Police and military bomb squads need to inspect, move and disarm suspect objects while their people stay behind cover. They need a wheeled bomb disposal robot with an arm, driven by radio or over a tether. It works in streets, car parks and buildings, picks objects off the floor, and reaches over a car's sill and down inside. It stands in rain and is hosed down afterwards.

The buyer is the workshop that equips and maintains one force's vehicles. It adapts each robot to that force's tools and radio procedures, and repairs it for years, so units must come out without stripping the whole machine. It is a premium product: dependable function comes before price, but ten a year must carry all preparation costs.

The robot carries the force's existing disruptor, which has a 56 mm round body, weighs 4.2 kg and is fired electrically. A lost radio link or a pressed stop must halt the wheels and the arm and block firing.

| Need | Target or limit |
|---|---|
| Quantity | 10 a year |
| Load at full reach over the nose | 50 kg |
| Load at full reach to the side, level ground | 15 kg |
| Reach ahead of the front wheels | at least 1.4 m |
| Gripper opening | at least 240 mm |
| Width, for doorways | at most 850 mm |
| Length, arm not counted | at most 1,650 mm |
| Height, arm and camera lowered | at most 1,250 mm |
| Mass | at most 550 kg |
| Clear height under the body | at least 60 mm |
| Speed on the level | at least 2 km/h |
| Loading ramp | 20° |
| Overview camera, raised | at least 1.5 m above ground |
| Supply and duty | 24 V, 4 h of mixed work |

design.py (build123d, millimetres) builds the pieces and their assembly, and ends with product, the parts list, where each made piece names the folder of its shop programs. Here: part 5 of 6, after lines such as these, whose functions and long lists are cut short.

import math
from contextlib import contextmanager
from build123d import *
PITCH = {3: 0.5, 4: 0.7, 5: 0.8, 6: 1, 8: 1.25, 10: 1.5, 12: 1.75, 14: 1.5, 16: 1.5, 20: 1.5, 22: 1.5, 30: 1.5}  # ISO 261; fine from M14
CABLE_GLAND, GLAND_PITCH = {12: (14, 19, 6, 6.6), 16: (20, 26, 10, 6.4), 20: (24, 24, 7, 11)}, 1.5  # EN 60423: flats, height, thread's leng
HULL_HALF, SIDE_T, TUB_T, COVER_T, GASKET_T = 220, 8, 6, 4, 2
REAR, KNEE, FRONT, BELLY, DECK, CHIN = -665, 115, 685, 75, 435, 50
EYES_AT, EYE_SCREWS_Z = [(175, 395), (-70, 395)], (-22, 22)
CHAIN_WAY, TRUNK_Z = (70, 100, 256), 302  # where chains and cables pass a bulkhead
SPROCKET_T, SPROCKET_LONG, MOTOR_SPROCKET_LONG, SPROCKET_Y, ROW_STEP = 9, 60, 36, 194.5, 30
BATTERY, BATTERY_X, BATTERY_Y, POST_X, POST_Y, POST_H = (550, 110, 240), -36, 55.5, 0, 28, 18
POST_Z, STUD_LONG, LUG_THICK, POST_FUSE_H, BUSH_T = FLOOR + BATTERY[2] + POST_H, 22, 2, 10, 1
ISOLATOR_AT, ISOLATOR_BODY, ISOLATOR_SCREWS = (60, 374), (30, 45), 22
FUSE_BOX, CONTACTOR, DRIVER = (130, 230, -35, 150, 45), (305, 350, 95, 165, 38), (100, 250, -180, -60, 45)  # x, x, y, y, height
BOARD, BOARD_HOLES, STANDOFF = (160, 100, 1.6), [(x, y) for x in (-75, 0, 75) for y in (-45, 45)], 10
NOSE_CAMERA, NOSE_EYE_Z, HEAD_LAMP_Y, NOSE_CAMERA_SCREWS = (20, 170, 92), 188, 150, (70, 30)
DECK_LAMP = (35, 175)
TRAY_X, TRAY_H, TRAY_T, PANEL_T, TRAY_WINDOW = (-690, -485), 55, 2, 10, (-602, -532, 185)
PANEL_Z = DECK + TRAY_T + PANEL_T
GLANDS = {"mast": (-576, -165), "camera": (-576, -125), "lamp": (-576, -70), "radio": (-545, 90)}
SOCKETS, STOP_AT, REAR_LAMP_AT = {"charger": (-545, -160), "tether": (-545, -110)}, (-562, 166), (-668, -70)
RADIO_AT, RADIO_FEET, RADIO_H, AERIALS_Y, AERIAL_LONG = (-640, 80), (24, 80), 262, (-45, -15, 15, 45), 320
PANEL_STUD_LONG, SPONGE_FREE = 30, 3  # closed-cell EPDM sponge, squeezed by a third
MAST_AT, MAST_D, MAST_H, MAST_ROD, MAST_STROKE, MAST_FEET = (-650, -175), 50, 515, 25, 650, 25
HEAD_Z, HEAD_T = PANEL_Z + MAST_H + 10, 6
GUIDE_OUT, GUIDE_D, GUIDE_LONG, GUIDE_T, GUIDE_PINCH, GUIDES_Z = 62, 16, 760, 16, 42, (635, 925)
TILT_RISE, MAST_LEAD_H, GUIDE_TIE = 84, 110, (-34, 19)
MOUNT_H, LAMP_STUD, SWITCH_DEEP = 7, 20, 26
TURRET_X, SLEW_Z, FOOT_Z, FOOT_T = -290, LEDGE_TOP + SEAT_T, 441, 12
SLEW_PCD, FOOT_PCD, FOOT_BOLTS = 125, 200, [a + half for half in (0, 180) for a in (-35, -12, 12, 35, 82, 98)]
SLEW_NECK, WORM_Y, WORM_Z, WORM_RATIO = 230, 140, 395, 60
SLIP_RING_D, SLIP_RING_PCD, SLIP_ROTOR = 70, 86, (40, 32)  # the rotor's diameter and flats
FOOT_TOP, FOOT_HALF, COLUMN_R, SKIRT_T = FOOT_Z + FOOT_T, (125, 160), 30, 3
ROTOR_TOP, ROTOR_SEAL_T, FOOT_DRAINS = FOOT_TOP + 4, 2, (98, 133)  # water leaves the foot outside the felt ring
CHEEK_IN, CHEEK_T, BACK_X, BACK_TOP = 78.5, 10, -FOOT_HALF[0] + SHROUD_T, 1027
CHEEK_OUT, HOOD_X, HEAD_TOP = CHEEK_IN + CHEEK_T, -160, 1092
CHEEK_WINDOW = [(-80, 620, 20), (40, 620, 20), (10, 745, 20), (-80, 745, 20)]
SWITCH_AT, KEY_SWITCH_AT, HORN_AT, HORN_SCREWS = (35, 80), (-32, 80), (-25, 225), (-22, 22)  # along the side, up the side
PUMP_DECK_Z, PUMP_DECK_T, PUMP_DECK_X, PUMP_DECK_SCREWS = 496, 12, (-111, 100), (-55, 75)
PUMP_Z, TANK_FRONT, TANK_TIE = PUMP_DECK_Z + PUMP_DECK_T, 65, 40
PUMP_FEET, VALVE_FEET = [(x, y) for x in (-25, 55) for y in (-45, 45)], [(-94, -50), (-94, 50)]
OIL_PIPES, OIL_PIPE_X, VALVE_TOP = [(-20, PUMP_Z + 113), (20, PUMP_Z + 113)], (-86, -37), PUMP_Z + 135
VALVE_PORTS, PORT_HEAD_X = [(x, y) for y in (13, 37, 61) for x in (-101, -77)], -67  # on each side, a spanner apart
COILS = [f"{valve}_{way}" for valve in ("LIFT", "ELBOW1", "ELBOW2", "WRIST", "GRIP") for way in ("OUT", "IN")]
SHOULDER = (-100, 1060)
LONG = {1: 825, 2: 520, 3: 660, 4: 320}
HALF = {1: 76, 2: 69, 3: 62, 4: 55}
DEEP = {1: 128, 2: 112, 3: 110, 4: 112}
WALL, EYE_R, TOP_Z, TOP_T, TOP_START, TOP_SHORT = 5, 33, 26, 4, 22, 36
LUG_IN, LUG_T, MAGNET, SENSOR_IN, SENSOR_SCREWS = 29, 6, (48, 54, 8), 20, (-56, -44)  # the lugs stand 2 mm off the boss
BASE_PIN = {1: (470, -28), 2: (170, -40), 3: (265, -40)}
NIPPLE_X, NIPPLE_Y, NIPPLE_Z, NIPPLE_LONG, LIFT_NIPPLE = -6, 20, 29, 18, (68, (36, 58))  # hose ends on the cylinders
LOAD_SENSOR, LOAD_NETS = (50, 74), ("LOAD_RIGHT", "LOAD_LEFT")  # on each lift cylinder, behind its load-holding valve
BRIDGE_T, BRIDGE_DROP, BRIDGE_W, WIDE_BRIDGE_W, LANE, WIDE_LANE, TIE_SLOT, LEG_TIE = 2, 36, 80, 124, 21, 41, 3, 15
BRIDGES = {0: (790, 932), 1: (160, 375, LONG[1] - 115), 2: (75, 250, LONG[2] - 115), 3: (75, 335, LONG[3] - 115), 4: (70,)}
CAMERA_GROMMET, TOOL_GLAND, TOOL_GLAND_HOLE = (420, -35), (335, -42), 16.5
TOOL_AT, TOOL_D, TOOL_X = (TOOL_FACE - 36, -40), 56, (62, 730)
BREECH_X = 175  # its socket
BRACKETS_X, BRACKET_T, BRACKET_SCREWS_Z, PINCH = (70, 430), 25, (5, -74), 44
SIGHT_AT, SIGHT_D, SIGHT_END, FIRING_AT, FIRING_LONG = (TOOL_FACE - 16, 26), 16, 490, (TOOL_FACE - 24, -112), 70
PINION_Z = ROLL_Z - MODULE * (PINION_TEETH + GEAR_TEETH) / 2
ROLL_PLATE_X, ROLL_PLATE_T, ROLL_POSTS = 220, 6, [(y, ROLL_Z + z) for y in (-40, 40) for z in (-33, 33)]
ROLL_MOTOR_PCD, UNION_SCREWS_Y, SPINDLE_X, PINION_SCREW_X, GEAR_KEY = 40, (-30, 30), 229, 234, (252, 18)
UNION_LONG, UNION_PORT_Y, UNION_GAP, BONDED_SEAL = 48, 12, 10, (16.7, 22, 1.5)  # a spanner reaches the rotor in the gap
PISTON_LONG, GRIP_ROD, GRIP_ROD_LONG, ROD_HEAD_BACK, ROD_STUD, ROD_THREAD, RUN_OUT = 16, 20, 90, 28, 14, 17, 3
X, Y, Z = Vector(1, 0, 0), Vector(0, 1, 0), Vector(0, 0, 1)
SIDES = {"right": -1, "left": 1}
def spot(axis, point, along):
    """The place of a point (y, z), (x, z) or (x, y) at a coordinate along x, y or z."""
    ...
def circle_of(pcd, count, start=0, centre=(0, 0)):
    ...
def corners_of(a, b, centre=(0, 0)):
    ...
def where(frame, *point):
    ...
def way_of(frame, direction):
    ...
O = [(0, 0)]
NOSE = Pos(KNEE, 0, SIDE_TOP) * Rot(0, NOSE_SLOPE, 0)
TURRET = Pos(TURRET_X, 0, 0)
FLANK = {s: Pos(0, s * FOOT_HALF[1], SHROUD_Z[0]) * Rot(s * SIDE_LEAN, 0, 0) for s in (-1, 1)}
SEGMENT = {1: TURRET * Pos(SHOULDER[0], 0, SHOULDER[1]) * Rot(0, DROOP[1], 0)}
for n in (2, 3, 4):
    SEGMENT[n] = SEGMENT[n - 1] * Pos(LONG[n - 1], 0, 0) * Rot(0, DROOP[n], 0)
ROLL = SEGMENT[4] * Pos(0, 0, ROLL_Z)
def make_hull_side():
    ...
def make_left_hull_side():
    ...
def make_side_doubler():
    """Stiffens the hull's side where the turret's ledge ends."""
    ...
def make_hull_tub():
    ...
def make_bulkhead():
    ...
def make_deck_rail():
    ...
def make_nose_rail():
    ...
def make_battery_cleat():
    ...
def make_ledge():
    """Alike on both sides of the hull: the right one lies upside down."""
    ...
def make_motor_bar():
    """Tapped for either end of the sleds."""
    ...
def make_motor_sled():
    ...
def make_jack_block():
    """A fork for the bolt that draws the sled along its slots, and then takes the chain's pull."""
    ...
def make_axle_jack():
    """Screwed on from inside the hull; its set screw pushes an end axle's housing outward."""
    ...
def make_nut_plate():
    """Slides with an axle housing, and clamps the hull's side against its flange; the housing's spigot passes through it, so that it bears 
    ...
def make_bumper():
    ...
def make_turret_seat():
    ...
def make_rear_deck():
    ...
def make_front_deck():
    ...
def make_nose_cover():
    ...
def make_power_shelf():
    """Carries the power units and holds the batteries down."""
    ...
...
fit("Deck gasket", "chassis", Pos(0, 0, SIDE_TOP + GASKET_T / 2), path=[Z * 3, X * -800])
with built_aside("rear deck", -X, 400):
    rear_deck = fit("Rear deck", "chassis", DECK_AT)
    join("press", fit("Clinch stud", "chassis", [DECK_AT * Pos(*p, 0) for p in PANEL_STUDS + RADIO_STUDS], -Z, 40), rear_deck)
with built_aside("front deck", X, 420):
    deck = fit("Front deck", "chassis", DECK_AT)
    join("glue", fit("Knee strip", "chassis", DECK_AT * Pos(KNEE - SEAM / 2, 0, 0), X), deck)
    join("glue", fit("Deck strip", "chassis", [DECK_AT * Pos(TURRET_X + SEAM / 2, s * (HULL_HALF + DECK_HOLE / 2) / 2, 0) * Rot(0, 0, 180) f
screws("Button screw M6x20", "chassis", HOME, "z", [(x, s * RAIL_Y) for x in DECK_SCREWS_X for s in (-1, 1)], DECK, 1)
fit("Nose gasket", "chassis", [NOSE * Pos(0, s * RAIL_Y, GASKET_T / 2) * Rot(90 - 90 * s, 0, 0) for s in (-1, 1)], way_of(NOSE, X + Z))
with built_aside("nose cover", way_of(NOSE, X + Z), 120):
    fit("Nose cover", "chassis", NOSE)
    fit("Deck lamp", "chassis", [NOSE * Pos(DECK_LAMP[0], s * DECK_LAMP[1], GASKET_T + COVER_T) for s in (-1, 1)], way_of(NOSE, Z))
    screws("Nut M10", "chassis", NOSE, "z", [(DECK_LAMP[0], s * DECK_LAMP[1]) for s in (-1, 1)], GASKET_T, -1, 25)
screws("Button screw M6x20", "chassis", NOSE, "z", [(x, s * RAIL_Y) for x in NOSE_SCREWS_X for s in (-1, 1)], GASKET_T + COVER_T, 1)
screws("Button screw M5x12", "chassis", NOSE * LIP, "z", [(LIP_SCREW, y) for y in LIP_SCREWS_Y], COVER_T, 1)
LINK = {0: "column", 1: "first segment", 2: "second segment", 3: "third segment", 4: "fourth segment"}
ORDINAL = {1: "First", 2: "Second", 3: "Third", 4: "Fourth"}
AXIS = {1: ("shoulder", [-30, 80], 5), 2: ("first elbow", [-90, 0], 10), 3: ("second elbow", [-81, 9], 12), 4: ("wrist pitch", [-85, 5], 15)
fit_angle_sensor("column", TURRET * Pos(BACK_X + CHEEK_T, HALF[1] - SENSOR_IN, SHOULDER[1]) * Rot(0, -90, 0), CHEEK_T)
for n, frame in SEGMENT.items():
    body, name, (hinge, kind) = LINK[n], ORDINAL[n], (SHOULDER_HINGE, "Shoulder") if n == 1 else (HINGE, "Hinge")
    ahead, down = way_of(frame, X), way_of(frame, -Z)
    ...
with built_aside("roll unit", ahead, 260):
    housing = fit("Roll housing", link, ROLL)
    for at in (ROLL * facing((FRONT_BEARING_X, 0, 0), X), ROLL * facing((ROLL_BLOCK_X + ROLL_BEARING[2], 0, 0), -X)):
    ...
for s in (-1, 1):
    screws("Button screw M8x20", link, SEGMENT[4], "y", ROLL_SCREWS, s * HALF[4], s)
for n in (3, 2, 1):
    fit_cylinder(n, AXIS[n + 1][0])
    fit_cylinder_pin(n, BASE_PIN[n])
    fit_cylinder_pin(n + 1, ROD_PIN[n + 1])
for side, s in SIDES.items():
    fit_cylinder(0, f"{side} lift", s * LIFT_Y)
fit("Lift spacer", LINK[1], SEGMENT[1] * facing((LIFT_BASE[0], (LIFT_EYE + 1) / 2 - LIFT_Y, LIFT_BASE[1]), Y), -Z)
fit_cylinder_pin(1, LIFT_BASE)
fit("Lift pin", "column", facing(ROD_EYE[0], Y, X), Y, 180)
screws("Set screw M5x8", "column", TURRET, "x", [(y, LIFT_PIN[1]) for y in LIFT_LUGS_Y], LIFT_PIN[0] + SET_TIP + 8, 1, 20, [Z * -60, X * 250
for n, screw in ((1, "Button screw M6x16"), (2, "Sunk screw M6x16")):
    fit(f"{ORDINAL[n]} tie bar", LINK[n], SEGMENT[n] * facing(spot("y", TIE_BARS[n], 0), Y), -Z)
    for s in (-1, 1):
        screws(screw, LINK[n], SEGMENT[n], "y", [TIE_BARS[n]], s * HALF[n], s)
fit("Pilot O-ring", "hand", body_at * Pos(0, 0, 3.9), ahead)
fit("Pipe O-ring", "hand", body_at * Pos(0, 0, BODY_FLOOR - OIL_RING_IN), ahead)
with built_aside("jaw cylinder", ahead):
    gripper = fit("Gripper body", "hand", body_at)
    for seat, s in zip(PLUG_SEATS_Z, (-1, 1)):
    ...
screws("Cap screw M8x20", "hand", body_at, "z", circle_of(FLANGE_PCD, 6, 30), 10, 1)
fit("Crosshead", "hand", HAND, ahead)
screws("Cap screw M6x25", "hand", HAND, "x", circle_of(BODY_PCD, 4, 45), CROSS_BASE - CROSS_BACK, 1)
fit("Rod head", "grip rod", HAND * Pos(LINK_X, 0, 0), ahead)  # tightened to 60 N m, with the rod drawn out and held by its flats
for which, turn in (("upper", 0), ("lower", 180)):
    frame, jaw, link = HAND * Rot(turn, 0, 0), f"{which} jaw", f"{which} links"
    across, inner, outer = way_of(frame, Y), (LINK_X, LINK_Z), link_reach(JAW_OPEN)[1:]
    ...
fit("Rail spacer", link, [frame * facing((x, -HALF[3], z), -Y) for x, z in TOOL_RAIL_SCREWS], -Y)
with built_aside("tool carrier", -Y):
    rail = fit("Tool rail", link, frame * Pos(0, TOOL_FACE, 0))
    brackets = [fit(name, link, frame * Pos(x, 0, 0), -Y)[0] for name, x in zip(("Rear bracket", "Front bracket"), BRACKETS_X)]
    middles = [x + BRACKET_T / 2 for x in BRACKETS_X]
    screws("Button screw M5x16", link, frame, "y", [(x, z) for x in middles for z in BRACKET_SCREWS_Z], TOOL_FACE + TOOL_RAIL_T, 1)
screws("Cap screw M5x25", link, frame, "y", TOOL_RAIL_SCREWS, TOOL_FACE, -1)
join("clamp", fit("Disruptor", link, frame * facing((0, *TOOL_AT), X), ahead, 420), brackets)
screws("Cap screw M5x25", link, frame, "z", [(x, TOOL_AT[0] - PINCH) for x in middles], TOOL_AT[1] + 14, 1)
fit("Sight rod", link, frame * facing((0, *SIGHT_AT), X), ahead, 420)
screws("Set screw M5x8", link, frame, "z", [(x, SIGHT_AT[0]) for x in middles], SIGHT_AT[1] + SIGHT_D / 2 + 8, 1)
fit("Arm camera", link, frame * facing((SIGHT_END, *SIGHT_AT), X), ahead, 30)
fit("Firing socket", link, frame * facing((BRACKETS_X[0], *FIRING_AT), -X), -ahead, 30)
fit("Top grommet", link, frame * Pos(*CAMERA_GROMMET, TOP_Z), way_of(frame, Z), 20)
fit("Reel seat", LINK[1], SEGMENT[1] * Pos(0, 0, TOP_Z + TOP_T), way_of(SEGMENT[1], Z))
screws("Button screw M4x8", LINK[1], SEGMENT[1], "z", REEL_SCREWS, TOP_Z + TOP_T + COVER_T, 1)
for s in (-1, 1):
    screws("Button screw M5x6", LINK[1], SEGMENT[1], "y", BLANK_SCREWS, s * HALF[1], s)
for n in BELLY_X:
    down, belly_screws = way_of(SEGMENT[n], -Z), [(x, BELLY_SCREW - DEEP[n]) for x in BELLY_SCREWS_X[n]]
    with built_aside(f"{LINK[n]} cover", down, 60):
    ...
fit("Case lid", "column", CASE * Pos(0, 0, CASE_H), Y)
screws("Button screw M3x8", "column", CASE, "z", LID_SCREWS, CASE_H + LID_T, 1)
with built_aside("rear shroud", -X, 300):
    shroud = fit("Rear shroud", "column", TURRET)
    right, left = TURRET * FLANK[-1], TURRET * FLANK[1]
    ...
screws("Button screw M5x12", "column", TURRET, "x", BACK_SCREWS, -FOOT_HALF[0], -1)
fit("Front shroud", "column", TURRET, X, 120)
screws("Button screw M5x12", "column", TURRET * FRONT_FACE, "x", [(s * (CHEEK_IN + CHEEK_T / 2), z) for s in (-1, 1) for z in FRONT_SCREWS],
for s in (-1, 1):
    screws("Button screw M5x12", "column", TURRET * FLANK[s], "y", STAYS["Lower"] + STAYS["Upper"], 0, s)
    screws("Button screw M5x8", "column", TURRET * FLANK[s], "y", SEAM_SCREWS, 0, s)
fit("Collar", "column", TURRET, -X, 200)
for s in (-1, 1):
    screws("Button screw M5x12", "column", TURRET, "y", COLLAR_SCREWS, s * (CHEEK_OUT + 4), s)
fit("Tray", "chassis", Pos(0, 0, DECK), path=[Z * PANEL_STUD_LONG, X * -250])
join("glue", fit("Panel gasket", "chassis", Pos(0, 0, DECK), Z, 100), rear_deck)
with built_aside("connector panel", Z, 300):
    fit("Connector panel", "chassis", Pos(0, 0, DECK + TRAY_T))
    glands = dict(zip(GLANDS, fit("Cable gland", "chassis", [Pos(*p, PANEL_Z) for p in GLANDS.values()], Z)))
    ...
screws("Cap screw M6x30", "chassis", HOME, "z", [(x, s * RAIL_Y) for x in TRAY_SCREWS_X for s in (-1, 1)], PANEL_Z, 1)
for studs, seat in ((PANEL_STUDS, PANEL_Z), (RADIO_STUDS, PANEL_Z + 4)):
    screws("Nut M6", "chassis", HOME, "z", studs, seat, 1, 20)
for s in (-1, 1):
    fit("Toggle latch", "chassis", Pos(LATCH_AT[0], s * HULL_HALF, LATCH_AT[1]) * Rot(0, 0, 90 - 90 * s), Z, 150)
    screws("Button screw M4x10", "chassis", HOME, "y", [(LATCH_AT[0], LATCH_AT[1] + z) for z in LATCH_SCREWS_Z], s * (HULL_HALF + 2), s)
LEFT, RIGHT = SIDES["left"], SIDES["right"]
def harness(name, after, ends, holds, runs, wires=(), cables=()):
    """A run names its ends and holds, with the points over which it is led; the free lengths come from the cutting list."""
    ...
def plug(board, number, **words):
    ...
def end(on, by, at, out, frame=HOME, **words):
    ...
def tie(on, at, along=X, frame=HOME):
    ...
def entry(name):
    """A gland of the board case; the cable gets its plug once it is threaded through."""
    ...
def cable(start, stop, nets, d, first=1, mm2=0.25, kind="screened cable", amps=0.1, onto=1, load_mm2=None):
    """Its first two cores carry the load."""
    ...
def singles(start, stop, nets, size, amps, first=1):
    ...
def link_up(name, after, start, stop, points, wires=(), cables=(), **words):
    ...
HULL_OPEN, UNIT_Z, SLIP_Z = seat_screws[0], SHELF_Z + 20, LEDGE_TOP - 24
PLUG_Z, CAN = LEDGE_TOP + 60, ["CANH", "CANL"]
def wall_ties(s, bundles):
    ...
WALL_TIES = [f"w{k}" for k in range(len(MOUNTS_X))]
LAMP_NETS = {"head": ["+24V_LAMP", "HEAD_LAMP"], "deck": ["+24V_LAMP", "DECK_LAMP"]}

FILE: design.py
harness("Left trunk", HULL_OPEN,
        {"supply": plug("Main", 1), "lamps": plug("Main", 5), "encoder": plug("Main", 6), "bridge": plug("Main", 7, keyed="pins, where the supply has sockets"), "drives": plug("Main", 15),
         "fuses": end("Fuse box-1", "ferrule", (200, FUSE_BOX[3], UNIT_Z), Y, row=X),
         "slew": end("Slew housing-1", "lead", (TURRET_X + 170, WORM_Y, WORM_Z - 31), -Z),
         **{f"head{k}": end(f"Head lamp-{k}", "JST XH 2", (FRONT - LAMP_STUD, s * HEAD_LAMP_Y, NOSE_EYE_Z), -X, row=Y) for k, s in ((1, RIGHT), (2, LEFT))},
         **{f"deck{k}": end(f"Deck lamp-{k}", "JST XH 2", (DECK_LAMP[0], s * DECK_LAMP[1], GASKET_T + COVER_T - LAMP_STUD), -Z, NOSE, row=Y) for k, s in ((1, RIGHT), (2, LEFT))}},
        {"fan": {"at": (-540, 105, PLUG_Z - 10), "along": (0.1, 0.6, -0.8)}, **wall_ties(LEFT, [14] * 3 + [12] * 3 + [4.5] * 3)},
        [*[[name, "fan"] for name in ("supply", "drives", "lamps", "encoder", "bridge")], {"via": ["fan", (-535, 145, 322), (-520, 180, TRUNK_Z - 2), *WALL_TIES], "cover": "braid"}, ["w2", (-155, 175, 305), "slew"], ["w5", (212, 196, 335), "fuses"],
         ["w5", (200, 202, 325), (190, 185, 368), "deck2"], ["w4", (103, 200, 330), (110, 130, 390), (85, -130, 385), "deck1"],
         ["w8", (605, 175, 245), "head2"], ["w8", (625, 140, 270), (635, -60, 250), (615, -135, 200), "head1"]],
        [*singles("supply", "fuses", ["GND", "+BATT"], "AWG16 silicone", 10), *singles("fuses", "drives", ["GND", "+24V_SAFE"], "AWG12 silicone", 17, 3),
         *singles("bridge", "slew", ["TURRET_A", "TURRET_B"], "AWG16 silicone", 10),
         *[wire for k, lamp in enumerate(("head1", "head2", "deck1", "deck2")) for wire in singles("lamps", lamp, LAMP_NETS[lamp[:4]], "AWG22", 0.5, 2 * k + 1)]],
        [cable("encoder", "slew", ["RUN", "BRAKE", "+5V", "GND", "TURRET_CLOCK", "TURRET_DATA"], 4.2, mm2=0.14, amps=0.4, onto=3)])
harness("Right trunk", HULL_OPEN,
        {"board": plug("Main", 2), "coil": end("Contactor-1", "spade 4.8", (CONTACTOR[1], CONTACTOR[2] + 25, UNIT_Z), X, row=Y), "driver": end("Traction driver-1", "Micro-Fit 4", (DRIVER[1], -150, UNIT_Z), X, row=Y),
         "camera": end("Nose camera-1", "M12 5", (FRONT - 14, 0, NOSE_EYE_Z), -X)}, wall_ties(RIGHT, [9.5] * 7 + [5.5] * 2),
        [{"via": ["board", (-545, -85, PLUG_Z + 10), (-535, -145, 322), (-520, -180, TRUNK_Z - 2), *WALL_TIES], "cover": "braid"}, ["w8", (605, -150, 250), (560, -70, 195), "camera"],
         ["w6", (345, -197, 330), (315, -165, UNIT_Z), "driver"], ["w6", (370, -197, 328), (390, -100, UNIT_Z - 5), "coil"]],
        singles("board", "coil", ["RUN", "GND"], "AWG22", 0.2), [cable("board", "driver", ["RUN", "GND", *CAN], 4.3, 3, amps=1.2), cable("board", "camera", ["+24V_AUX", "GND", *CAN, "NOSE_VIDEO"], 4.6, 7)])

# ---------------------------------------------------------------- to the slip ring, and from it into the column
ARM_DATA, ARM_POWER = ["SWITCH_FEED", "SWITCHED", *CAN, "ARM_VIDEO", "AUDIO", "GND"], ["+24V_ARM", "+24V_DRIVE", "GND", "+24V_TOOL"]
ARCH_Z, COLUMN_OPEN = FOOT_TOP + 24, "Angle sensor-1"


def from_case(name, gland, number, stop, points, lead):
    harness(name, COLUMN_OPEN, {"a": plug("Arm", number, fitted_in_place=True), "b": stop}, {"gland": entry(gland)}, [["a", "gland", *in_column(*points), "b"]], cables=[lead])


def in_column(*points):
    return [where(TURRET, *point) for point in points]


for name, y, number, nets, size, amps, cover in (("data", -10, 3, ARM_DATA, "AWG24", 0.1, "twisted"), ("power", 10, 4, ARM_POWER, "AWG18", 5, "ties")):
    link_up(f"Stator {name}", HULL_OPEN, plug("Main", number), end("Slip ring stator-1", "lead", (TURRET_X - math.sqrt(SLIP_RING_D ** 2 / 4 - y ** 2), y, SLIP_Z), -X),
            [(-535, 2 * y - 15, PLUG_Z), (-470, y, SLIP_Z + 5)], singles("a", "b", nets, size, amps), cover=cover)
from_case("Rotor data", "data", 2, end("Slip ring rotor-1", "lead", (-12, 6, ROTOR_TOP), Y + Z, TURRET), [(-30, 70, ARCH_Z - 13), (-18, 30, ARCH_Z - 9)], cable("a", "b", ARM_DATA, 5.4, mm2=0.14))
from_case("Rotor power", "power", 1, end("Slip ring rotor-1", "lead", (0, 8, ROTOR_TOP), Y + Z, TURRET), [(4, 70, ARCH_Z - 8), (1, 35, ARCH_Z - 7)], cable("a", "b", ARM_POWER, 6.4, mm2=0.75, kind="cable", amps=5))
harness("Pump power", COLUMN_OPEN, {"a": end("Slip ring rotor-1", "lead", (11, -3, ROTOR_TOP), Z, TURRET, row=Y), "b": end("Power pack-1", "ferrule", (56, 0, PUMP_Z + 135), X * 0.5 - Z, TURRET, row=Y, pitch=10)},
        {"tank": tie(tank_mount, (TANK_FRONT + MOUNT_H + 6.2, 0, PUMP_Z + TANK_TIE), Z, TURRET)},
        [["a", where(TURRET, 45, 0, ARCH_Z), where(TURRET, TANK_FRONT + 13, 0, PUMP_DECK_Z + 5), "tank", where(TURRET, TANK_FRONT + 9, 0, PUMP_Z + 92), "b"]], singles("a", "b", ["+PUMP", "GND"], "10 mm2 silicone", 43))
SWITCH_NETS = [*ARM_DATA[:2], "+24V_TOOL", "KEYED"]
harness("Switches", COLUMN_OPEN,
        {"board": plug("Arm", 3, fitted_in_place=True), "cores": {"by": "strip", "body": "column", "at": where(TURRET, 0, -CHEEK_OUT - 2.8, PUMP_DECK_Z + 30), "along": Z},
         **{name: end(f"{name} switch-1", "screw", (x, SWITCH_DEEP - 5, z - 10), -Z, TURRET * FLANK[RIGHT], row=X) for name, (x, z) in (("Main", SWITCH_AT), ("Key", KEY_SWITCH_AT))}},
        {"gland": entry("switches"), "cheek": {"by": "tape", "on": "Right cheek-1", "at": where(TURRET, 0, -CHEEK_OUT - 2.8, PUMP_DECK_Z + 5), "along": Z}},
        [["board", "gland", *in_column((30, 70, ARCH_Z - 4), (40, 0, ARCH_Z + 13), (8, -70, ARCH_Z - 2)), "cheek", "cores"], ["cores", "Main"], ["cores", "Key"]],
        singles("cores", "Main", SWITCH_NETS[:2], "AWG22", 0.1) + singles("cores", "Key", SWITCH_NETS[2:], "AWG22", 0.1, 3), [cable("board", "cores", SWITCH_NETS, 5.4, mm2=0.34, kind="cable")])
WINDOW_Z = CHEEK_WINDOW[-1][1] - 28  # where the cables from the case's upper glands pass the cheek
harness("Valves", COLUMN_OPEN,
        {"board": plug("Arm", 6, fitted_in_place=True), "bank": end("Valve bank-1", "lead", (PORT_HEAD_X, 63, VALVE_TOP - 7), X, TURRET), "pack": end("Power pack-1", "lead", (30, 47, PUMP_Z + 130), Z, TURRET)},
        {"gland": entry("valves"), "fork": {"at": entry("valves")["at"] + Z * 16, "along": Z}},
        [["board", "gland", "fork"], ["fork", *in_column((-5, CHEEK_IN, WINDOW_Z), (-15, 55, WINDOW_Z - 45)), "bank"], ["fork", *in_column((8, CHEEK_IN, WINDOW_Z - 3), (25, 52, WINDOW_Z - 35)), "pack"]],
        cables=[cable("board", "bank", ["+24V_COIL", *COILS], 6.8, mm2=0.22, kind="cable", amps=2), cable("board", "pack", ["+24V_COIL", "PUMP", "+5V", "PRESSURE", "GND"], 5, 12, mm2=0.22, kind="cable", amps=0.2)])
from_case("Loudspeaker", "speaker", 7, end("Horn speaker-1", "screw", (HORN_AT[0], -5, HORN_AT[1]), -Y, TURRET * FLANK[LEFT], row=X),
          [(-52, 80, WINDOW_Z - 12), (-42, 50, WINDOW_Z - 25), (-25, 75, WINDOW_Z - 18)], cable("a", "b", ["SPEAKER", "GND"], 5.4, mm2=0.34, kind="cable", amps=1))

# ---------------------------------------------------------------- along the arm: cables in the middle, hoses on both sides
STATIONS = {f"{where_on}{n}": (n, k, x) for n, places in BRIDGES.items() for k, (where_on, x) in enumerate(zip(("root", "mid", "tip"), places))}
BACK_PLATE = TURRET * Pos(BACK_X + CHEEK_T + TOP_Z, 0, 0) * Rot(0, -90, 0)
HOSE_D, THIN_CABLE, BOW = 6, 3.2, 30


def on_bridge(station, y, bundle=0):
    """A tie on a bridge's floor or, without a bundle, on its leg; it is closed once its segment hangs on the arm."""
    n, k, x = STATIONS[station]
    z = TOP_Z - (BRIDGE_DROP - BRIDGE_T - bundle / 2 if bundle else LEG_TIE)
    return {**tie(bridges[n][k], (x, y, z), X, SEGMENT.get(n, BACK_PLATE)), "after": f"@{LINK[n]}" if n else COLUMN_OPEN}


def on_arm(n, *points):
    return [where(SEGMENT[n], *point) for point in points]


def along_arm(s):
    """All stations of a lane; at the elbows and the wrist its slack stands in a bow."""
    bows = {f"tip{n}": on_arm(n, (LONG[n] - 15, s * LANE, BOW)) for n in (1, 2, 3)}
    bows["mid1"] = on_arm(1, (BASE_PIN[1][0] + 40, s * WIDE_LANE, 2 if s else 12))
    return [stop for name in STATIONS for stop in (name, *bows.get(name, ()))]


ROBOT = dict(kind="screened robot cable", mm2=0.14)
FIRING_NETS, FIRING_CABLE = ["FIRE_A", "FIRE_B", "GND"], dict(kind="screened twisted robot cable", mm2=0.34)  # a pulse of 5 A for 10 ms; GND is the screen's drain
ARM_PLUGS = {"sensors": 4, "wrist": 5, "firing": 8}
harness("Arm cables", COLUMN_OPEN,
        {**{name: plug("Arm", number, fitted_in_place=True) for name, number in ARM_PLUGS.items()},
         "angle0": end("Angle sensor-1", "M5 3", (SHOULDER[1] + SENSOR_SCREWS[0] - 6, HALF[1] - SENSOR_IN, 11), -X, BACK_PLATE),
         **{f"angle{n}": end(f"Angle sensor-{n + 1}", "M5 3", (LONG[n] + SENSOR_SCREWS[0] - 6, HALF[n] - SENSOR_IN, 11), -X, SEGMENT[n]) for n in (1, 2, 3)},
         **{f"{side} load": end(f"Shoulder barrel-{k + 1}", "M5 3", (LOAD_SENSOR[0], 0, LOAD_SENSOR[1]), X, PLACES["Shoulder barrel"][k]) for k, side in enumerate(SIDES)},
         "camera": end("Arm camera-1", "M5 3", (SIGHT_END, SIGHT_AT[0] + 9, SIGHT_AT[1] + 11), -X, SEGMENT[3], exit=way_of(SEGMENT[3], Y + Z * 0.7).normalized()),
         "tool": end("Firing socket-1", "solder", (BRACKETS_X[0] - FIRING_LONG, *FIRING_AT), -X - Z * 0.7, SEGMENT[3], fitted_in_place=True, after="@second segment cover"),
         "roll": end("Roll motor-1", "lead", (ROLL_PLATE_X - 88, 0, PINION_Z + 26), Z * 0.6 - X, SEGMENT[4])},
        {**{name: on_bridge(name, 0, bundle) for name, bundle in zip(STATIONS, (14, 14, 14, 14, 14, 14, 14, 11, 11, 11, 7, 7))},
         **{f"top{n}": {"by": "glue", "on": f"{ORDINAL[n]} top-1", "at": where(SEGMENT[n], LONG[n] - 175, 36, TOP_Z - THIN_CABLE / 2 - 0.1), "along": way_of(SEGMENT[n], X + Y * 0.3), "after": f"@{LINK[n]}"} for n in (1, 2, 3)},
         **{f"{name} leg": on_bridge(name, (WIDE_BRIDGE_W - THIN_CABLE) / 2 - BRIDGE_T - 0.1) for name in ("root0", "mid0")},
         **{f"{name} gland": entry(name) for name in ARM_PLUGS},
         "gland": {"by": tool_gland, "at": where(SEGMENT[2], *TOOL_GLAND, -DEEP[2] - 19), "along": way_of(SEGMENT[2], Z)}},
        [*[[name, f"{name} gland"] for name in ARM_PLUGS], ["sensors gland", *in_column((-68, CHEEK_IN, WINDOW_Z + 3), (-68, 25, WINDOW_Z + 18)), "root0"],
         ["wrist gland", *in_column((-42, CHEEK_IN, WINDOW_Z + 7), (-55, 28, WINDOW_Z + 23)), "root0"], ["firing gland", *in_column((0, CHEEK_OUT, WINDOW_Z + 16), (-45, 35, WINDOW_Z + 30)), "root0"],
         *[["mid1", *on_arm(1, (BASE_PIN[1][0], s * 20, 17), (520, s * 32, 0)), f"{side} load"] for side, s in SIDES.items()], {"via": [*along_arm(0), "roll"], "cover": "ties"},
         ["sensors gland", *in_column((-72, CHEEK_IN + 5, WINDOW_Z + 10)), "root0 leg", "mid0 leg", "angle0"],
         *[[f"mid{n}", f"top{n}", *on_arm(n, (BRIDGES[n][2], 47, 17)), f"angle{n}"] for n in (1, 2, 3)],
         ["mid3", *on_arm(3, (390, -22, 6), (*CAMERA_GROMMET, TOP_Z), (430, -50, 58), (460, -80, 44)), "camera"],
         ["mid2", *on_arm(2, (295, -18, 12), (330, -42, -35)), "gland", *on_arm(2, (385, -85, -205)), "tool"]],

        cables=[*[cable("sensors", f"angle{n}", ["+5V", f"ANGLE_{n + 1}", "GND"], THIN_CABLE, 3 * n + 1, **ROBOT) for n in range(4)], cable("sensors", "camera", ["+24V_ARM", "ARM_VIDEO", "GND"], THIN_CABLE, 13, **ROBOT),
                *[cable("sensors", f"{side} load", ["+5V", net, "GND"], THIN_CABLE, pin, **ROBOT) for side, net, pin in zip(SIDES, LOAD_NETS, (16, 19))],
                cable("wrist", "roll", ["ROLL_A", "ROLL_B", "+24V_COIL", "ROLL_BRAKE", "+5V", "GND", "ROLL_CLOCK", "ROLL_DATA"], 5.9, kind="robot cable with screened signal cores", mm2=0.14, amps=2.5, load_mm2=0.34),
                cable("firing", "tool", FIRING_NETS, 5.5, **FIRING_CABLE)])
link_up("Breech lead", "Firing socket-1", end("Firing socket-1", "lead", (BRACKETS_X[0] + BRACKET_T, *FIRING_AT), X, SEGMENT[3]),
        end("Disruptor-1", "M8 3", (BREECH_X, TOOL_AT[0], TOOL_AT[1] - TOOL_D / 2), -Z, SEGMENT[3], exit=way_of(SEGMENT[3], -X)), [], cables=[cable("a", "b", FIRING_NETS, 5.5, **FIRING_CABLE)])
for side, s in SIDES.items():
    lift = PLACES["Shoulder barrel"][s > 0]
    ports = {**{f"lift {way}": end(f"Shoulder barrel-{1 + (s > 0)}", "fitting", (LIFT_NIPPLE[0], 0, z), X, lift) for z, way in zip(LIFT_NIPPLE[1], ("out", "in"))},
             **{AXIS[n][0]: end(f"{AXIS[n][0].capitalize()} barrel-1", "fitting", (NIPPLE_X, s * NIPPLE_Y, NIPPLE_Z), -X, PLACES[f"{AXIS[n][0].capitalize()} barrel"][0]) for n in (2, 3, 4)},
             "grip": end("Union housing-1", "fitting", (ROLL_PLATE_X - UNION_LONG - NIPPLE_LONG, s * UNION_PORT_Y, 0), -X, ROLL)}
    valves = {f"{name} valve": end("Valve bank-1", "fitting", (x, s * y, VALVE_TOP + NIPPLE_LONG), Z, TURRET) for name, (x, y) in zip(ports, VALVE_PORTS)}
    harness(f"{side.title()} hoses", COLUMN_OPEN, {**valves, **ports},
            {name: on_bridge(name, s * (WIDE_LANE if count == 6 else LANE), HOSE_D * min(count + 0.05, max(2, 1.2 * math.sqrt(count))) + 1.2) for name, count in zip(STATIONS, (6, 6, 6, 6, 3, 3, 2, 2, 2, 1, 1, 1))},
            [*[[name, "root0"] for name in valves], {"via": [*along_arm(s), "grip"], "cover": "ties"},
             *[[start, name] for start, name in zip(("mid1", "mid1", "mid1", "root2", "root3"), ports)]],
            cables=[{"kind": "black aramid-braided hydraulic hose DN3, 250 bar", "d": HOSE_D, "from": valve, "to": port} for valve, port in zip(valves, ports)])

# ---------------------------------------------------------------- rear panel
UNDER_PANEL = DECK + TRAY_T


def service_loop(*ys):
    """The slack lies forward under the deck, so that the panel lifts 150 mm with its leads plugged in."""
    return [(x, y, PLUG_Z + up) for y, x, up in zip(ys, (-510, -465, -510), (0, -10, -20))]


link_up("Stop wires", "Tray-1", end("Stop button-1", "screw", (*STOP_AT, UNDER_PANEL - 10), -Z, row=Y), plug("Main", 12), service_loop(130, 60, 0),
        [["+24V_STOP", "b.1", "a.1", "AWG22 red", 1.9], ["STOP_OK", "b.3", "a.2", "AWG22 yellow", 1.9]])
link_up("Charger wires", HULL_OPEN, end(sockets["charger"], "solder", (*SOCKETS["charger"], UNDER_PANEL - 4), -Z), plug("Main", 14, keyed="red housing"), [(-580, -145, PLUG_Z - 25), (-630, -100, PLUG_Z), (-620, 0, PLUG_Z + 10)],
        [["GND", "b.1", "a.1", "AWG16 black", 8], ["CHARGE", "b.4", "a.2", "AWG16 red", 8]])
link_up("Tether wires", "Tray-1", end(sockets["tether"], "solder", (*SOCKETS["tether"], UNDER_PANEL - 4), -Z), plug("Main", 10), service_loop(-105, -80, -55),
        singles("a", "b", ["LINE_A", "LINE_B"], "AWG24", 0.1), cover="twisted")


def through_gland(name, after, number, unit, outside, loop, nets, amps, holds=None, mm2=0.34, **words):
    """A unit's own lead: it is threaded through its gland, and gets its plug under the panel."""
    harness(f"{name.title()} lead", after, {"unit": unit, "board": plug("Main", number, fitted_in_place=True, **words)}, {"gland": {"by": glands[name], "at": (*GLANDS[name], PANEL_Z + 19), "along": Z}, **(holds or {})},
            [*outside, ["gland", (*GLANDS[name], UNDER_PANEL - 10), *service_loop(*loop), "board"]], cables=[cable("board", "unit", nets, 6, mm2=mm2, kind="robot cable", amps=amps)])


through_gland("radio", "Radio-1", 13, end("Radio-1", "lead", (RADIO_AT[0] + 35, GLANDS["radio"][1], PANEL_Z + 110), X), [["unit", "gland"]], (80, 45, 15),
              ["+24V_AUX", "GND", *CAN, "MAST_VIDEO", "NOSE_VIDEO", "ARM_VIDEO", "AUDIO", "GND", "LINE_A", "LINE_B", "STOP_OK", "LINK_OK"], 1, mm2=0.14)
through_gland("lamp", "Rear lamp-1", 11, end("Rear lamp-1", "lead", (REAR_LAMP_AT[0] + 20, REAR_LAMP_AT[1], PANEL_Z + 115), X), [["unit", "gland"]], (-75, -50, -30), ["+24V_LAMP", "REAR_LAMP"], 0.8, keyed="red housing")
through_gland("mast", "Mast tube-1", 8, end("Mast tube-1", "lead", (MAST_AT[0] + 45, MAST_AT[1], PANEL_Z + MAST_LEAD_H - 15), X), [["unit", "gland"]], (-160, -135, -112),
              ["MAST_A", "MAST_B", "MAST_TOP", "MAST_HEIGHT", "GND"], 1.3, keyed="blue housing")
MAST = Pos(*MAST_AT, 0)
by_mast = lambda *points: [where(MAST, *point) for point in points]
through_gland("camera", "Pan base-1", 9, end("Pan base-1", "lead", (42, 0, 2), X * 0.5 - Z, PAN),
              [{"via": ["unit", *by_mast((95, 0, 830), (95, 45, 630), (70, 80, 790), (20, 48, 920)), "upper"], "cover": "spiral"}, ["upper", *by_mast((-85, 35, 790)), "lower", "gland"]],
              (-135, -105, -78), ["+24V_AUX", "GND", *CAN, "MAST_VIDEO"], 0.5,
              {name: tie(f"Mast guide-{k + 1}", (GUIDE_TIE[0] - 3, GUIDE_TIE[1] + 10.5, z + GUIDE_T / 2), X + Y * 0.3, MAST) for k, (name, z) in enumerate(zip(("lower", "upper"), GUIDES_Z))})

# ================================================================ the pieces
SHEET_AL, BAR_AL, PLATE, ALLOY = "aluminium 5052-H32", "aluminium 6061-T6", "structural steel S355", "alloy steel 42CrMo4"
BLUE, SILVER = "#22334f paint", "aluminium"
SCREW_STANDARD = {"Cap": "ISO4762", "Button": "ISO7380", "Sunk": "ISO10642", "Set": "ISO4026"}
SCREWS = {name: f"{SCREW_STANDARD[name.split()[0]]} {name.split()[-1]}" for name in PLACES if " screw M" in name}


def threads(axis, points, d, a, b, male=False, pitch=None):
    return [{"male": male, "d": d, "pitch": pitch or PITCH[d], "from": spot(axis, p, a), "to": spot(axis, p, b)} for p in points]


def made(material, finish, *names):
    return {name: {"folder": name.lower().replace(" ", "_"), "material": material, "finish": finish} for name in names}


def bought(sold_as, *parts):
    return {name: {"bought": sold_as, **dict(zip(("material", "finish", "grams", "threads"), facts))} for name, *facts in parts}


PIECES = {
    **made(SHEET_AL, BLUE, "Hull tub", "Hull side", "Left hull side", "Bulkhead", "Bumper", "Guide foot", "Rear deck", "Front deck", "Nose cover", "Front shroud", "Rear shroud"),
    **made(BAR_AL, BLUE, "Motor bar", "Battery cleat", "Ledge", "Deck rail", "Nose rail", "Roll housing", "Side doubler", "Jack block", "Axle jack"),
    **made(SHEET_AL, SILVER, "Power shelf", "Board shelf", "Tray", "Reel seat", "Horn plate", "Seam strip", "Case lid"),
    **made(BAR_AL, SILVER, "Turret seat", "Connector panel", "Mast guide", "Pump deck", "Rear bracket", "Front bracket", "Sight rod", "Rail spacer", "Roll plate", "Roll post", "Motor sled", "Board case"),
    **made("aluminium A356", "light grey paint", "Rim"),
    **made(BAR_AL, "grey anodised aluminium", "Idler wheel"),
    **made(BAR_AL, "black anodised aluminium", "Axle housing", "Idler housing", "Mast plate", "Tool rail"),
    **made(PLATE, BLUE, "Column foot", "Column skirt", "Right cheek", "Left cheek", "Column back", "Head hood", "Lift lug", "Lower stay", "Upper stay", "First side", "Second side", "Second left side", "Third side", "Fourth side"),
    **made(PLATE, BLUE, "First top", "Second top", "Third top", "Fourth top", "First floor", "Hinge lug", "Hinge boss", "Shoulder boss", "Pin boss"),
    **made("mild steel S235", BLUE, "Tie bridge", "Wide tie bridge", "Second belly", "Third belly", "Fourth belly"),
    **made("mild steel S235", "zinc steel", "Axle spacer", "Idler spacer", "Lift spacer", "Oil pipe", "First tie bar", "Second tie bar"),
    **made(PLATE, "zinc steel", "Nut plate"),
    **made("steel C45", "black paint", "Wheel hub", "Axle washer", "Idler washer"),
    **made(ALLOY, "zinc steel", "Axle", "Idler axle", "Hinge pin", "Shoulder pin", "Lift pin", "First pin", "Second pin", "Third pin", "Fourth pin", "Roll spindle", "Rod head", "Jaw pin", "Link pin"),
    **made(ALLOY, "blackened steel", "Roll gear", "Roll pinion"),
    **made(ALLOY, BLUE, "Gripper body", "Crosshead"),
    **made(ALLOY, "chrome", "Gripper piston"),
    **made("wear steel 450 HB", "zinc steel", "Jaw", "Jaw link"),
    **made("stainless steel 304", "stainless steel", "Tow bracket", "Guide tube"),
    **made("phosphor bronze", "bronze", "Gripper gland", "Seal cover"),
    **made("copper", "copper", "Battery link"),
    **made("rubber EPDM", "black rubber", "Deck gasket", "Nose gasket", "Knee strip", "Deck strip", "Battery pad", "Battery buffer", "Post guard", "Rotor seal"),
    **made("foam", "black rubber", "Panel gasket", "Case gasket"),
    **made("steel C45", "chrome", "Guide rod"),
    **made("PA12", BLUE, "Collar"),
    **made(PLATE, BLUE, "First web"),
    **made("FR4", "green plastic", "Main board", "Arm board"),
    **bought("taper roller bearing 32007, 35 x 62 x 18", ("Axle bearing cup", "steel", "steel", 70), ("Axle bearing cone", "steel", "steel", 155)),
    **bought("sealed ball bearing 6204-2RS, 20 x 47 x 14", ("Idler bearing outer ring", "steel", "steel", 75), ("Idler bearing inner ring", "steel", "steel", 32)),
    **bought("taper roller bearing 32006, 30 x 55 x 17", ("Roll bearing cup", "steel", "steel", 55), ("Roll bearing cone", "steel", "steel", 115)),
    **bought("rotary shaft seal 45 x 62 x 8, type A, nbr", ("Axle seal", "rubber NBR", "black rubber", 22)),
    **bought("rotary shaft seal 40 x 55 x 7, type A, nbr", ("Roll seal", "rubber NBR", "black rubber", 14)),
    **bought("hydraulic rod seal 20 x 28 x 5, polyurethane u-cup, 400 bar", ("Rod seal", "TPU", "blue plastic", 2)),
    **bought("rod wiper 20 x 28 x 3.5/5, polyurethane lip in a press-in steel case", ("Rod wiper", "TPU", "blue plastic", 3)),
    **bought("hydraulic piston seal 40 x 32.5 x 3.2, polyurethane glide ring on an O-ring, 400 bar", ("Piston seal", "TPU", "blue plastic", 2)),
    **bought("split piston guide ring 40 x 36.9 x 4, filled PTFE", ("Guide ring", "PTFE", "white plastic", 2)),
    **bought("bonded seal washer M16, 16.7 x 22 x 1.5, steel with an NBR lip, 400 bar", ("Bonded seal", "steel", "zinc steel", 2)),
    **bought("ball expander sealing plug 6 mm, 350 bar", ("Sealing plug", "steel", "steel", 1.4)),
    **bought("flanged composite bush 25 x 28 x 21.5, flange 35", ("Hinge bush", "bronze", "bronze", 25)),
    **bought("flanged composite bush 35 x 39 x 26, flange 47", ("Shoulder bush", "bronze", "bronze", 55)),
    **bought("feather key 8 x 7 x 50 with round ends, C45", ("Key 8x7x50", "steel", "steel", 21)),
    **bought("feather key 8 x 7 x 56 with round ends, C45", ("Key 8x7x56", "steel", "steel", 24)),
    **bought("feather key 8 x 7 x 18 with round ends, C45", ("Key 8x7x18", "steel", "steel", 7)),
    **bought("slotted lock nut KMK6 with its own locking insert, M30 x 1.5", ("Spindle nut", "steel", "steel", 55, threads("z", O, 30, 0, 9))),
    **bought("panel nut M22 x 1.5", ("Switch nut", "PA6", "black plastic", 2, threads("z", O, 22, 0, 5))),
    **bought("gland lock nut M16 x 1.5", ("Gland nut", "brass", "nickel", 5, threads("z", O, 16, 0, 4))),
    **bought("hexagon standoff M3 x 10, male-female", ("Standoff", "brass", "brass", 2, threads("z", O, 3, STANDOFF, STANDOFF - 7) + threads("z", O, 3, 0, -6, male=True))),
    **bought("rubber grommet 9 mm for a 14 mm hole", ("Top grommet", "rubber EPDM", "black rubber", 2)),
    **bought("stainless pad eye 40 x 62, two M6 threads", ("Pad eye", "stainless steel 316", "stainless steel", 170, threads("x", [(0, z) for z in EYE_SCREWS_Z], 6, 0, -8))),
    **bought("greased felt ring 238 x 249 x 8", ("Felt ring", "felt", "black rubber", 12)),
    **bought("membrane vent M16 x 1.5", ("Vent", "PA6", "black plastic", 6, threads("z", O, 16, 0, -PANEL_T, male=True))),
    **bought("one-way drain valve M16 x 1.5", ("Drain valve", "brass", "nickel", 18, threads("z", O, 16, 0, -TUB_T, male=True))),
    **bought("hose nipple M10 for a 6 mm hose", ("Gas outlet", "brass", "brass", 15, threads("z", O, 10, 0, -TUB_T, male=True))),
    **bought("toggle latch 118 mm with hook", ("Toggle latch", "stainless steel 304", "black paint", 70)),
    **bought("adhesive cable tie mount 28 x 28", ("Tie mount", "PA6", "black plastic", 2)),
    **bought("solid rubber tyre 350 x 68 for a 250 mm rim, block tread", ("Tyre", "rubber NR", "black rubber", 3300)),
    **bought("solid rubber tyre 185 x 76 for a 161 mm rim", ("Idler tyre", "rubber NR", "black rubber", 550)),
    **bought("sprocket for two simplex chains 10B-1, 24 teeth, with a 60 mm long hub, bored 30 with two keyways", ("Axle sprocket", "steel C45", "steel", 1900)),
    **bought("sprocket 10B-1 with a 36 mm long hub, 15 teeth, bored 30 with two keyways", ("Motor sprocket", "steel C45", "steel", 600)),
    **bought("roller chain 10B-1, simplex, 92 pitches", ("Axle chain", "steel", "steel", 1360)),
    **bought("roller chain 10B-1, simplex, 54 pitches", ("Motor chain", "steel", "steel", 800)),
    **bought("DC gear motor 24 V 1 kW 3000 rpm, right-angle gearbox 50:1, with spring brake and encoder",
             ("Traction motor", "steel", "grey paint", 15000),
             ("Traction shaft", "steel", "steel", 950, threads("z", O, 10, SPROCKET_Y - ROW_STEP - 1, SPROCKET_Y - ROW_STEP - 25))),
    **bought("slewing drive: four-point ball ring, worm gearbox 60:1, DC motor 24 V 200 W with 30:1 gearhead, brake and absolute encoder",
             ("Slew housing", "ductile iron", "grey paint", 15000, threads("z", circle_of(SLEW_PCD, 12, 15), 12, 0, 25)),
             ("Slew ring", "steel", "black paint", 11000, threads("z", circle_of(FOOT_PCD, FOOT_BOLTS), 12, FOOT_Z - SLEW_Z, FOOT_Z - SLEW_Z - 25)),
             ("Slew worm", "steel", "steel", 800)),
    **bought("sealed slip ring 24 V with potted leads, 2 x 60 A and 12 x 10 A", ("Slip ring stator", "aluminium", "black paint", 900), ("Slip ring rotor", "aluminium", "aluminium", 400)),
    **bought("hydraulic power pack 24 V 800 W, 0 to 2.6 l/min at 160 bar, 1.5 l tank, splash-proof, with filter, relief valve, pressure sensor, and speed controller with oil thermostat",
             ("Power pack", "steel", "grey paint", 8500, threads("z", PUMP_FEET, 8, 0, 16))),
    **bought("hydraulic valve bank, five proportional 4/3 valves 24 V, pilot-operated checks for the jaws, 210 bar",
             ("Valve bank", "aluminium", "aluminium", 3800, threads("z", VALVE_FEET, 8, 0, 16))),
    **bought("hydraulic cylinder 40/25 x 330, eyes for 20 mm pins, load-holding valves, pressure sensor 5 V, 210 bar",
             ("Shoulder barrel", "steel", "grey paint", 3000),
             ("Shoulder ram", "steel", "chrome", 1950)),
    **bought("hydraulic cylinder 50/30 x 130, eyes for 20 mm pins, load-holding valves, 210 bar",
             ("First elbow barrel", "steel", "grey paint", 3100),
             ("First elbow ram", "steel", "chrome", 2000)),
    **bought("hydraulic cylinder 40/20 x 130, eyes for 20 mm pins, load-holding valves, 210 bar",
             ("Second elbow barrel", "steel", "grey paint", 2400),
             ("Second elbow ram", "steel", "chrome", 1150)),
    **bought("hydraulic cylinder 32/20 x 165, eyes for 20 mm pins, load-holding valves, 210 bar",
             ("Wrist pitch barrel", "steel", "grey paint", 2050),
             ("Wrist pitch ram", "steel", "chrome", 1100)),
    **bought("planetary gear motor 52 mm, 24 V 60 W, 156:1, 18 N m, with brake and multi-turn absolute encoder",
             ("Roll motor", "steel", "black paint", 1200, threads("x", circle_of(ROLL_MOTOR_PCD, 4, 45), 4, 0, -10)),
             ("Roll motor shaft", "steel", "steel", 45)),
    **bought("hydraulic rotary union, two passages, 210 bar",
             ("Union housing", "steel", "zinc steel", 450),
             ("Union rotor", "steel", "steel", 150, threads("z", O, 16, SPINDLE_X, SPINDLE_X + 11, male=True))),
    **bought("sealed lead-acid battery 12 V 140 Ah, front terminals, central degassing with flame arrester",
             ("Battery", "ABS", "dark grey plastic", 42000, threads("z", [(POST_X - BATTERY_X, s * POST_Y) for s in (-1, 1)], 8, BATTERY[2] + POST_H, BATTERY[2] + POST_H + STUD_LONG, male=True))),
    **bought("battery terminal fuse 58 V 200 A, with insulating bush for an M8 stud", ("Post fuse", "PA6-GF30", "black plastic", 20)),
    **bought("battery isolator switch 48 V 300 A, lockable", ("Isolator", "PA6-GF30", "black plastic", 280, threads("y", corners_of(ISOLATOR_SCREWS, ISOLATOR_SCREWS), 6, 0, -10))),
    **bought("fuse box 32 V with minus bus and two plus buses: fuses 15 A, and 125 A, 50 A and 25 A", ("Fuse box", "PA6-GF30", "black plastic", 600)),
    **bought("sealed main contactor 24 V 200 A", ("Contactor", "PA6-GF30", "black plastic", 350)),
    **bought("Schottky diode module 100 V 200 A, on an insulated base", ("Return diode", "PA6-GF30", "black plastic", 120)),
    **bought("two-channel DC motor driver 24 V 2 x 120 A, with CAN, encoder inputs, and an enable input that also feeds its brake outputs", ("Traction driver", "aluminium", "aluminium", 1100)),
    **bought("driving camera 24 V 4 W with ultrasonic range sensors", ("Nose camera", "aluminium", "black paint", 550, threads("x", corners_of(*NOSE_CAMERA_SCREWS), 6, 0, 12))),
    **bought("LED head lamp 24 V 12 W, hollow M10 stud", ("Head lamp", "aluminium", "#6d7078 paint", 240, threads("z", O, 10, 0, -LAMP_STUD, male=True))),
    **bought("LED spot lamp 24 V 6 W, hollow M10 stud", ("Deck lamp", "aluminium", "black paint", 110, threads("z", O, 10, 0, -LAMP_STUD, male=True))),
    **bought("LED work lamp 24 V 18 W on an M10 post", ("Rear lamp", "aluminium", "light grey paint", 480, threads("z", O, 10, 0, -9, male=True))),
    **bought("radio 24 V 25 W with video encoder, CAN, isolated two-wire tether modem and a stop contact that also opens when the link is lost, four aerial sockets",
             ("Radio", "aluminium", "black paint", 3200, threads("z", [(0, y) for y in AERIALS_Y], 16, RADIO_H, RADIO_H + 12, male=True))),
    **bought("multipole magnet ring 48 x 54 x 8", ("Magnet ring", "ferrite", "black plastic", 17)),
    **bought("magnetic angle sensor 5 V, read head with M5 socket", ("Angle sensor", "aluminium", "black plastic", 22, threads("z", [(x, 0) for x in SENSOR_SCREWS], 4, 0, -9))),
    **bought("brass cable gland M16 x 1.5", ("Cable gland", "brass", "nickel", 30, threads("z", O, 16, 0, -PANEL_T, male=True))),
    **bought("brass cable gland M12 x 1.5", ("Small gland", "brass", "nickel", 10, threads("z", O, 12, 0, -CABLE_GLAND[12][2], male=True, pitch=GLAND_PITCH))),
    **bought("brass cable gland M20 x 1.5, with a sealing insert that has a hole for each cable", ("Multiple gland", "brass", "nickel", 35, threads("z", O, 20, 0, -CABLE_GLAND[20][2], male=True))),
    **bought("rod aerial 320 mm", ("Aerial", "ABS", "black plastic", 90, threads("z", O, 16, 0, 14))),
    **bought("sealed panel socket M20 with cap, two female poles, bayonet shell 24, 60 V 10 A", ("Panel socket", "brass", "nickel", 130, threads("z", O, 20, 0, -PANEL_T - 4, male=True))),
    **bought("sealed data socket M20 with cap, push-pull shell 18, 60 V 2 A", ("Tether socket", "brass", "nickel", 90, threads("z", O, 20, 0, -PANEL_T - 4, male=True))),
    **bought("emergency stop button M22, latching, break contact 24 V 16 A", ("Stop button", "PA6", "#c0281e plastic", 90, threads("z", O, 22, 0, -PANEL_T - 10, male=True))),
    **bought("rotary main switch 24 V 16 A, 22 mm", ("Main switch", "PA6", "white plastic", 110, threads("z", O, 22, 0, -12, male=True)), ("Main switch knob", "PA6", "black plastic", 20)),
    **bought("key switch 24 V 6 A, 22 mm", ("Key switch", "PA6", "white plastic", 60, threads("z", O, 22, 0, -12, male=True)), ("Key switch knob", "PA6", "black plastic", 12)),
    **bought("horn speaker 8 ohm 10 W", ("Horn speaker", "ASA", "#cfc9b4 plastic", 750, threads("y", [(x, 0) for x in HORN_SCREWS], 5, 0, 11))),
    **bought("two-stage electric mast, linear actuator 24 V 30 W with self-locking lead screw, end switches and potentiometer, 650 mm stroke, 300 N",
             ("Mast sleeve", "steel", "chrome", 650),
             ("Mast tube", "aluminium", "#1d3a5f paint", 1900),
             ("Mast rod", "steel", "chrome", 700, threads("z", O, 12, HEAD_Z - PANEL_Z, HEAD_Z - PANEL_Z + 20, male=True))),
    **bought("pan-tilt zoom camera 24 V 12 W with servo motors",
             ("Pan base", "aluminium", BLUE, 300, threads("z", O, 12, 0, 18)),
             ("Pan yoke", "aluminium", BLUE, 220),
             ("Mast camera", "aluminium", BLUE, 750)),
    **bought("aiming camera 24 V 3 W, M8 stud, M5 socket", ("Arm camera", "aluminium", "black paint", 200, threads("z", O, 8, 0, -14, male=True))),
    **bought("recoilless water-jet disruptor tool, 56 mm body, electric breech with M8 socket", ("Disruptor", "aluminium", "#303236 paint", 4200)),
    **bought("screened tool socket M20 with its plug and a lead, 24 V 10 A", ("Firing socket", "aluminium", BLUE, 110, threads("z", O, 20, 0, -BRACKET_T, male=True))),
    "Jack bolt M8x45": {"bought": "ISO4017 M8x45"},
    "Nut M6": {"bought": "ISO4032 M6"},
    "Nut M8": {"bought": "ISO4032 M8"},
    "Nut M10": {"bought": "ISO4032 M10"},
    "E-clip": {"bought": "DIN6799 10"},
    "Washer M8": {"bought": "ISO7089 M8"},
    "Pilot O-ring": {"bought": "ORING 36x2"},
    "Gland O-ring": {"bought": "ORING 35x3"},
    "Pipe O-ring": {"bought": "ORING 7x1.5"},
    "Clinch nut": {"bought": "CLINCH M5"},
    "Clinch stud": {"bought": f"STUD M6x{PANEL_STUD_LONG}"},
    **{name: {"bought": standard} for name, standard in SCREWS.items()},
}
PIECES["Guide ring"]["flexible"] = True
PIECES["Gripper piston"]["threads"] = threads("z", O, ROD_STUD, GRIP_ROD_LONG + RUN_OUT, GRIP_ROD_LONG + ROD_THREAD, male=True)
PIECES["Rod head"]["threads"] = threads("x", O, ROD_STUD, RUN_OUT - ROD_HEAD_BACK, ROD_THREAD + 1 - ROD_HEAD_BACK)

def copies(name, piece=None):
    piece = piece or make_screw(SCREWS[name])
    return [at * piece for at in PLACES[name]]


if __name__ == "__main__":
    assembly = Compound(children=[
        *copies("Hull tub", make_hull_tub()),  # Hull tub
        *copies("Hull side", make_hull_side()),  # Hull side
        *copies("Left hull side", make_left_hull_side()),  # Left hull side
        *copies("Bulkhead", make_bulkhead()),  # Bulkhead
        *copies("Bumper", make_bumper()),  # Bumper
        *copies("Guide foot", make_guide_foot()),  # Guide foot
        *copies("Rear deck", make_rear_deck()),  # Rear deck
        *copies("Front deck", make_front_deck()),  # Front deck
        *copies("Nose cover", make_nose_cover()),  # Nose cover
        *copies("Front shroud", make_front_shroud()),  # Front shroud
        *copies("Rear shroud", make_rear_shroud()),  # Rear shroud
        *copies("Motor bar", make_motor_bar()),  # Motor bar
        *copies("Battery cleat", make_battery_cleat()),  # Battery cleat
        *copies("Ledge", make_ledge()),  # Ledge
        *copies("Deck rail", make_deck_rail()),  # Deck rail
        *copies("Nose rail", make_nose_rail()),  # Nose rail
        *copies("Roll housing", make_roll_housing()),  # Roll housing
        *copies("Side doubler", make_side_doubler()),  # Side doubler
        *copies("Jack block", make_jack_block()),  # Jack block
        *copies("Axle jack", make_axle_jack()),  # Axle jack
        *copies("Motor sled", make_motor_sled()),  # Motor sled
        *copies("Nut plate", make_nut_plate()),  # Nut plate
        *copies("Power shelf", make_power_shelf()),  # Power shelf
        *copies("Board shelf", make_board_shelf()),  # Board shelf
        *copies("Tray", make_tray()),  # Tray
        *copies("Reel seat", make_reel_seat()),  # Reel seat
        *copies("Horn plate", make_horn_plate()),  # Horn plate
        *copies("Seam strip", make_seam_strip()),  # Seam strip
        *copies("Board case", make_board_case()),  # Board case
        *copies("Case lid", make_case_lid()),  # Case lid
        *copies("Case gasket", make_case_gasket()),  # Case gasket
        *copies("Turret seat", make_turret_seat()),  # Turret seat
        *copies("Connector panel", make_connector_panel()),  # Connector panel
        *copies("Mast guide", make_mast_guide()),  # Mast guide
        *copies("Pump deck", make_pump_deck()),  # Pump deck
        *copies("Rear bracket", make_rear_bracket()),  # Rear bracket
        *copies("Front bracket", make_front_bracket()),  # Front bracket
        *copies("Sight rod", make_sight_rod()),  # Sight rod
        *copies("Rail spacer", make_rail_spacer()),  # Rail spacer
        *copies("Roll plate", make_roll_plate()),  # Roll plate
        *copies("Roll post", make_roll_post()),  # Roll post
        *copies("Rim", make_rim()),  # Rim
        *copies("Idler wheel", make_idler_wheel()),  # Idler wheel
        *copies("Axle housing", make_axle_housing()),  # Axle housing
        *copies("Idler housing", make_idler_housing()),  # Idler housing
        *copies("Mast plate", make_mast_plate()),  # Mast plate
        *copies("Tool rail", make_tool_rail()),  # Tool rail
        *copies("Column foot", make_column_foot()),  # Column foot
        *copies("Column skirt", make_column_skirt()),  # Column skirt
        *copies("Right cheek", make_right_cheek()),  # Right cheek
        *copies("Left cheek", make_left_cheek()),  # Left cheek
        *copies("Column back", make_column_back()),  # Column back
        *copies("Head hood", make_head_hood()),  # Head hood
        *copies("Lift lug", make_lift_lug()),  # Lift lug
        *copies("Lower stay", make_lower_stay()),  # Lower stay
        *copies("Upper stay", make_upper_stay()),  # Upper stay
        *copies("First side", make_first_side()),  # First side
        *copies("Second side", make_second_side()),  # Second side
        *copies("Second left side", make_second_left_side()),  # Second left side
        *copies("Third side", make_third_side()),  # Third side
        *copies("Fourth side", make_fourth_side()),  # Fourth side
        *copies("First top", make_first_top()),  # First top
        *copies("Second top", make_second_top()),  # Second top
        *copies("Third top", make_third_top()),  # Third top
        *copies("Fourth top", make_fourth_top()),  # Fourth top
        *copies("First floor", make_first_floor()),  # First floor
        *copies("First web", make_first_web()),  # First web
        *copies("First tie bar", make_first_tie_bar()),  # First tie bar
        *copies("Second tie bar", make_second_tie_bar()),  # Second tie bar
        *copies("Hinge lug", make_hinge_lug()),  # Hinge lug
        *copies("Hinge boss", make_hinge_boss()),  # Hinge boss
        *copies("Shoulder boss", make_shoulder_boss()),  # Shoulder boss
        *copies("Pin boss", make_pin_boss()),  # Pin boss
        *copies("Tie bridge", make_tie_bridge()),  # Tie bridge
        *copies("Wide tie bridge", make_wide_tie_bridge()),  # Wide tie bridge
        *copies("Second belly", make_second_belly()),  # Second belly
        *copies("Third belly", make_third_belly()),  # Third belly
        *copies("Fourth belly", make_fourth_belly()),  # Fourth belly
        *copies("Axle spacer", make_axle_spacer()),  # Axle spacer
        *copies("Idler spacer", make_idler_spacer()),  # Idler spacer
        *copies("Lift spacer", make_lift_spacer()),  # Lift spacer
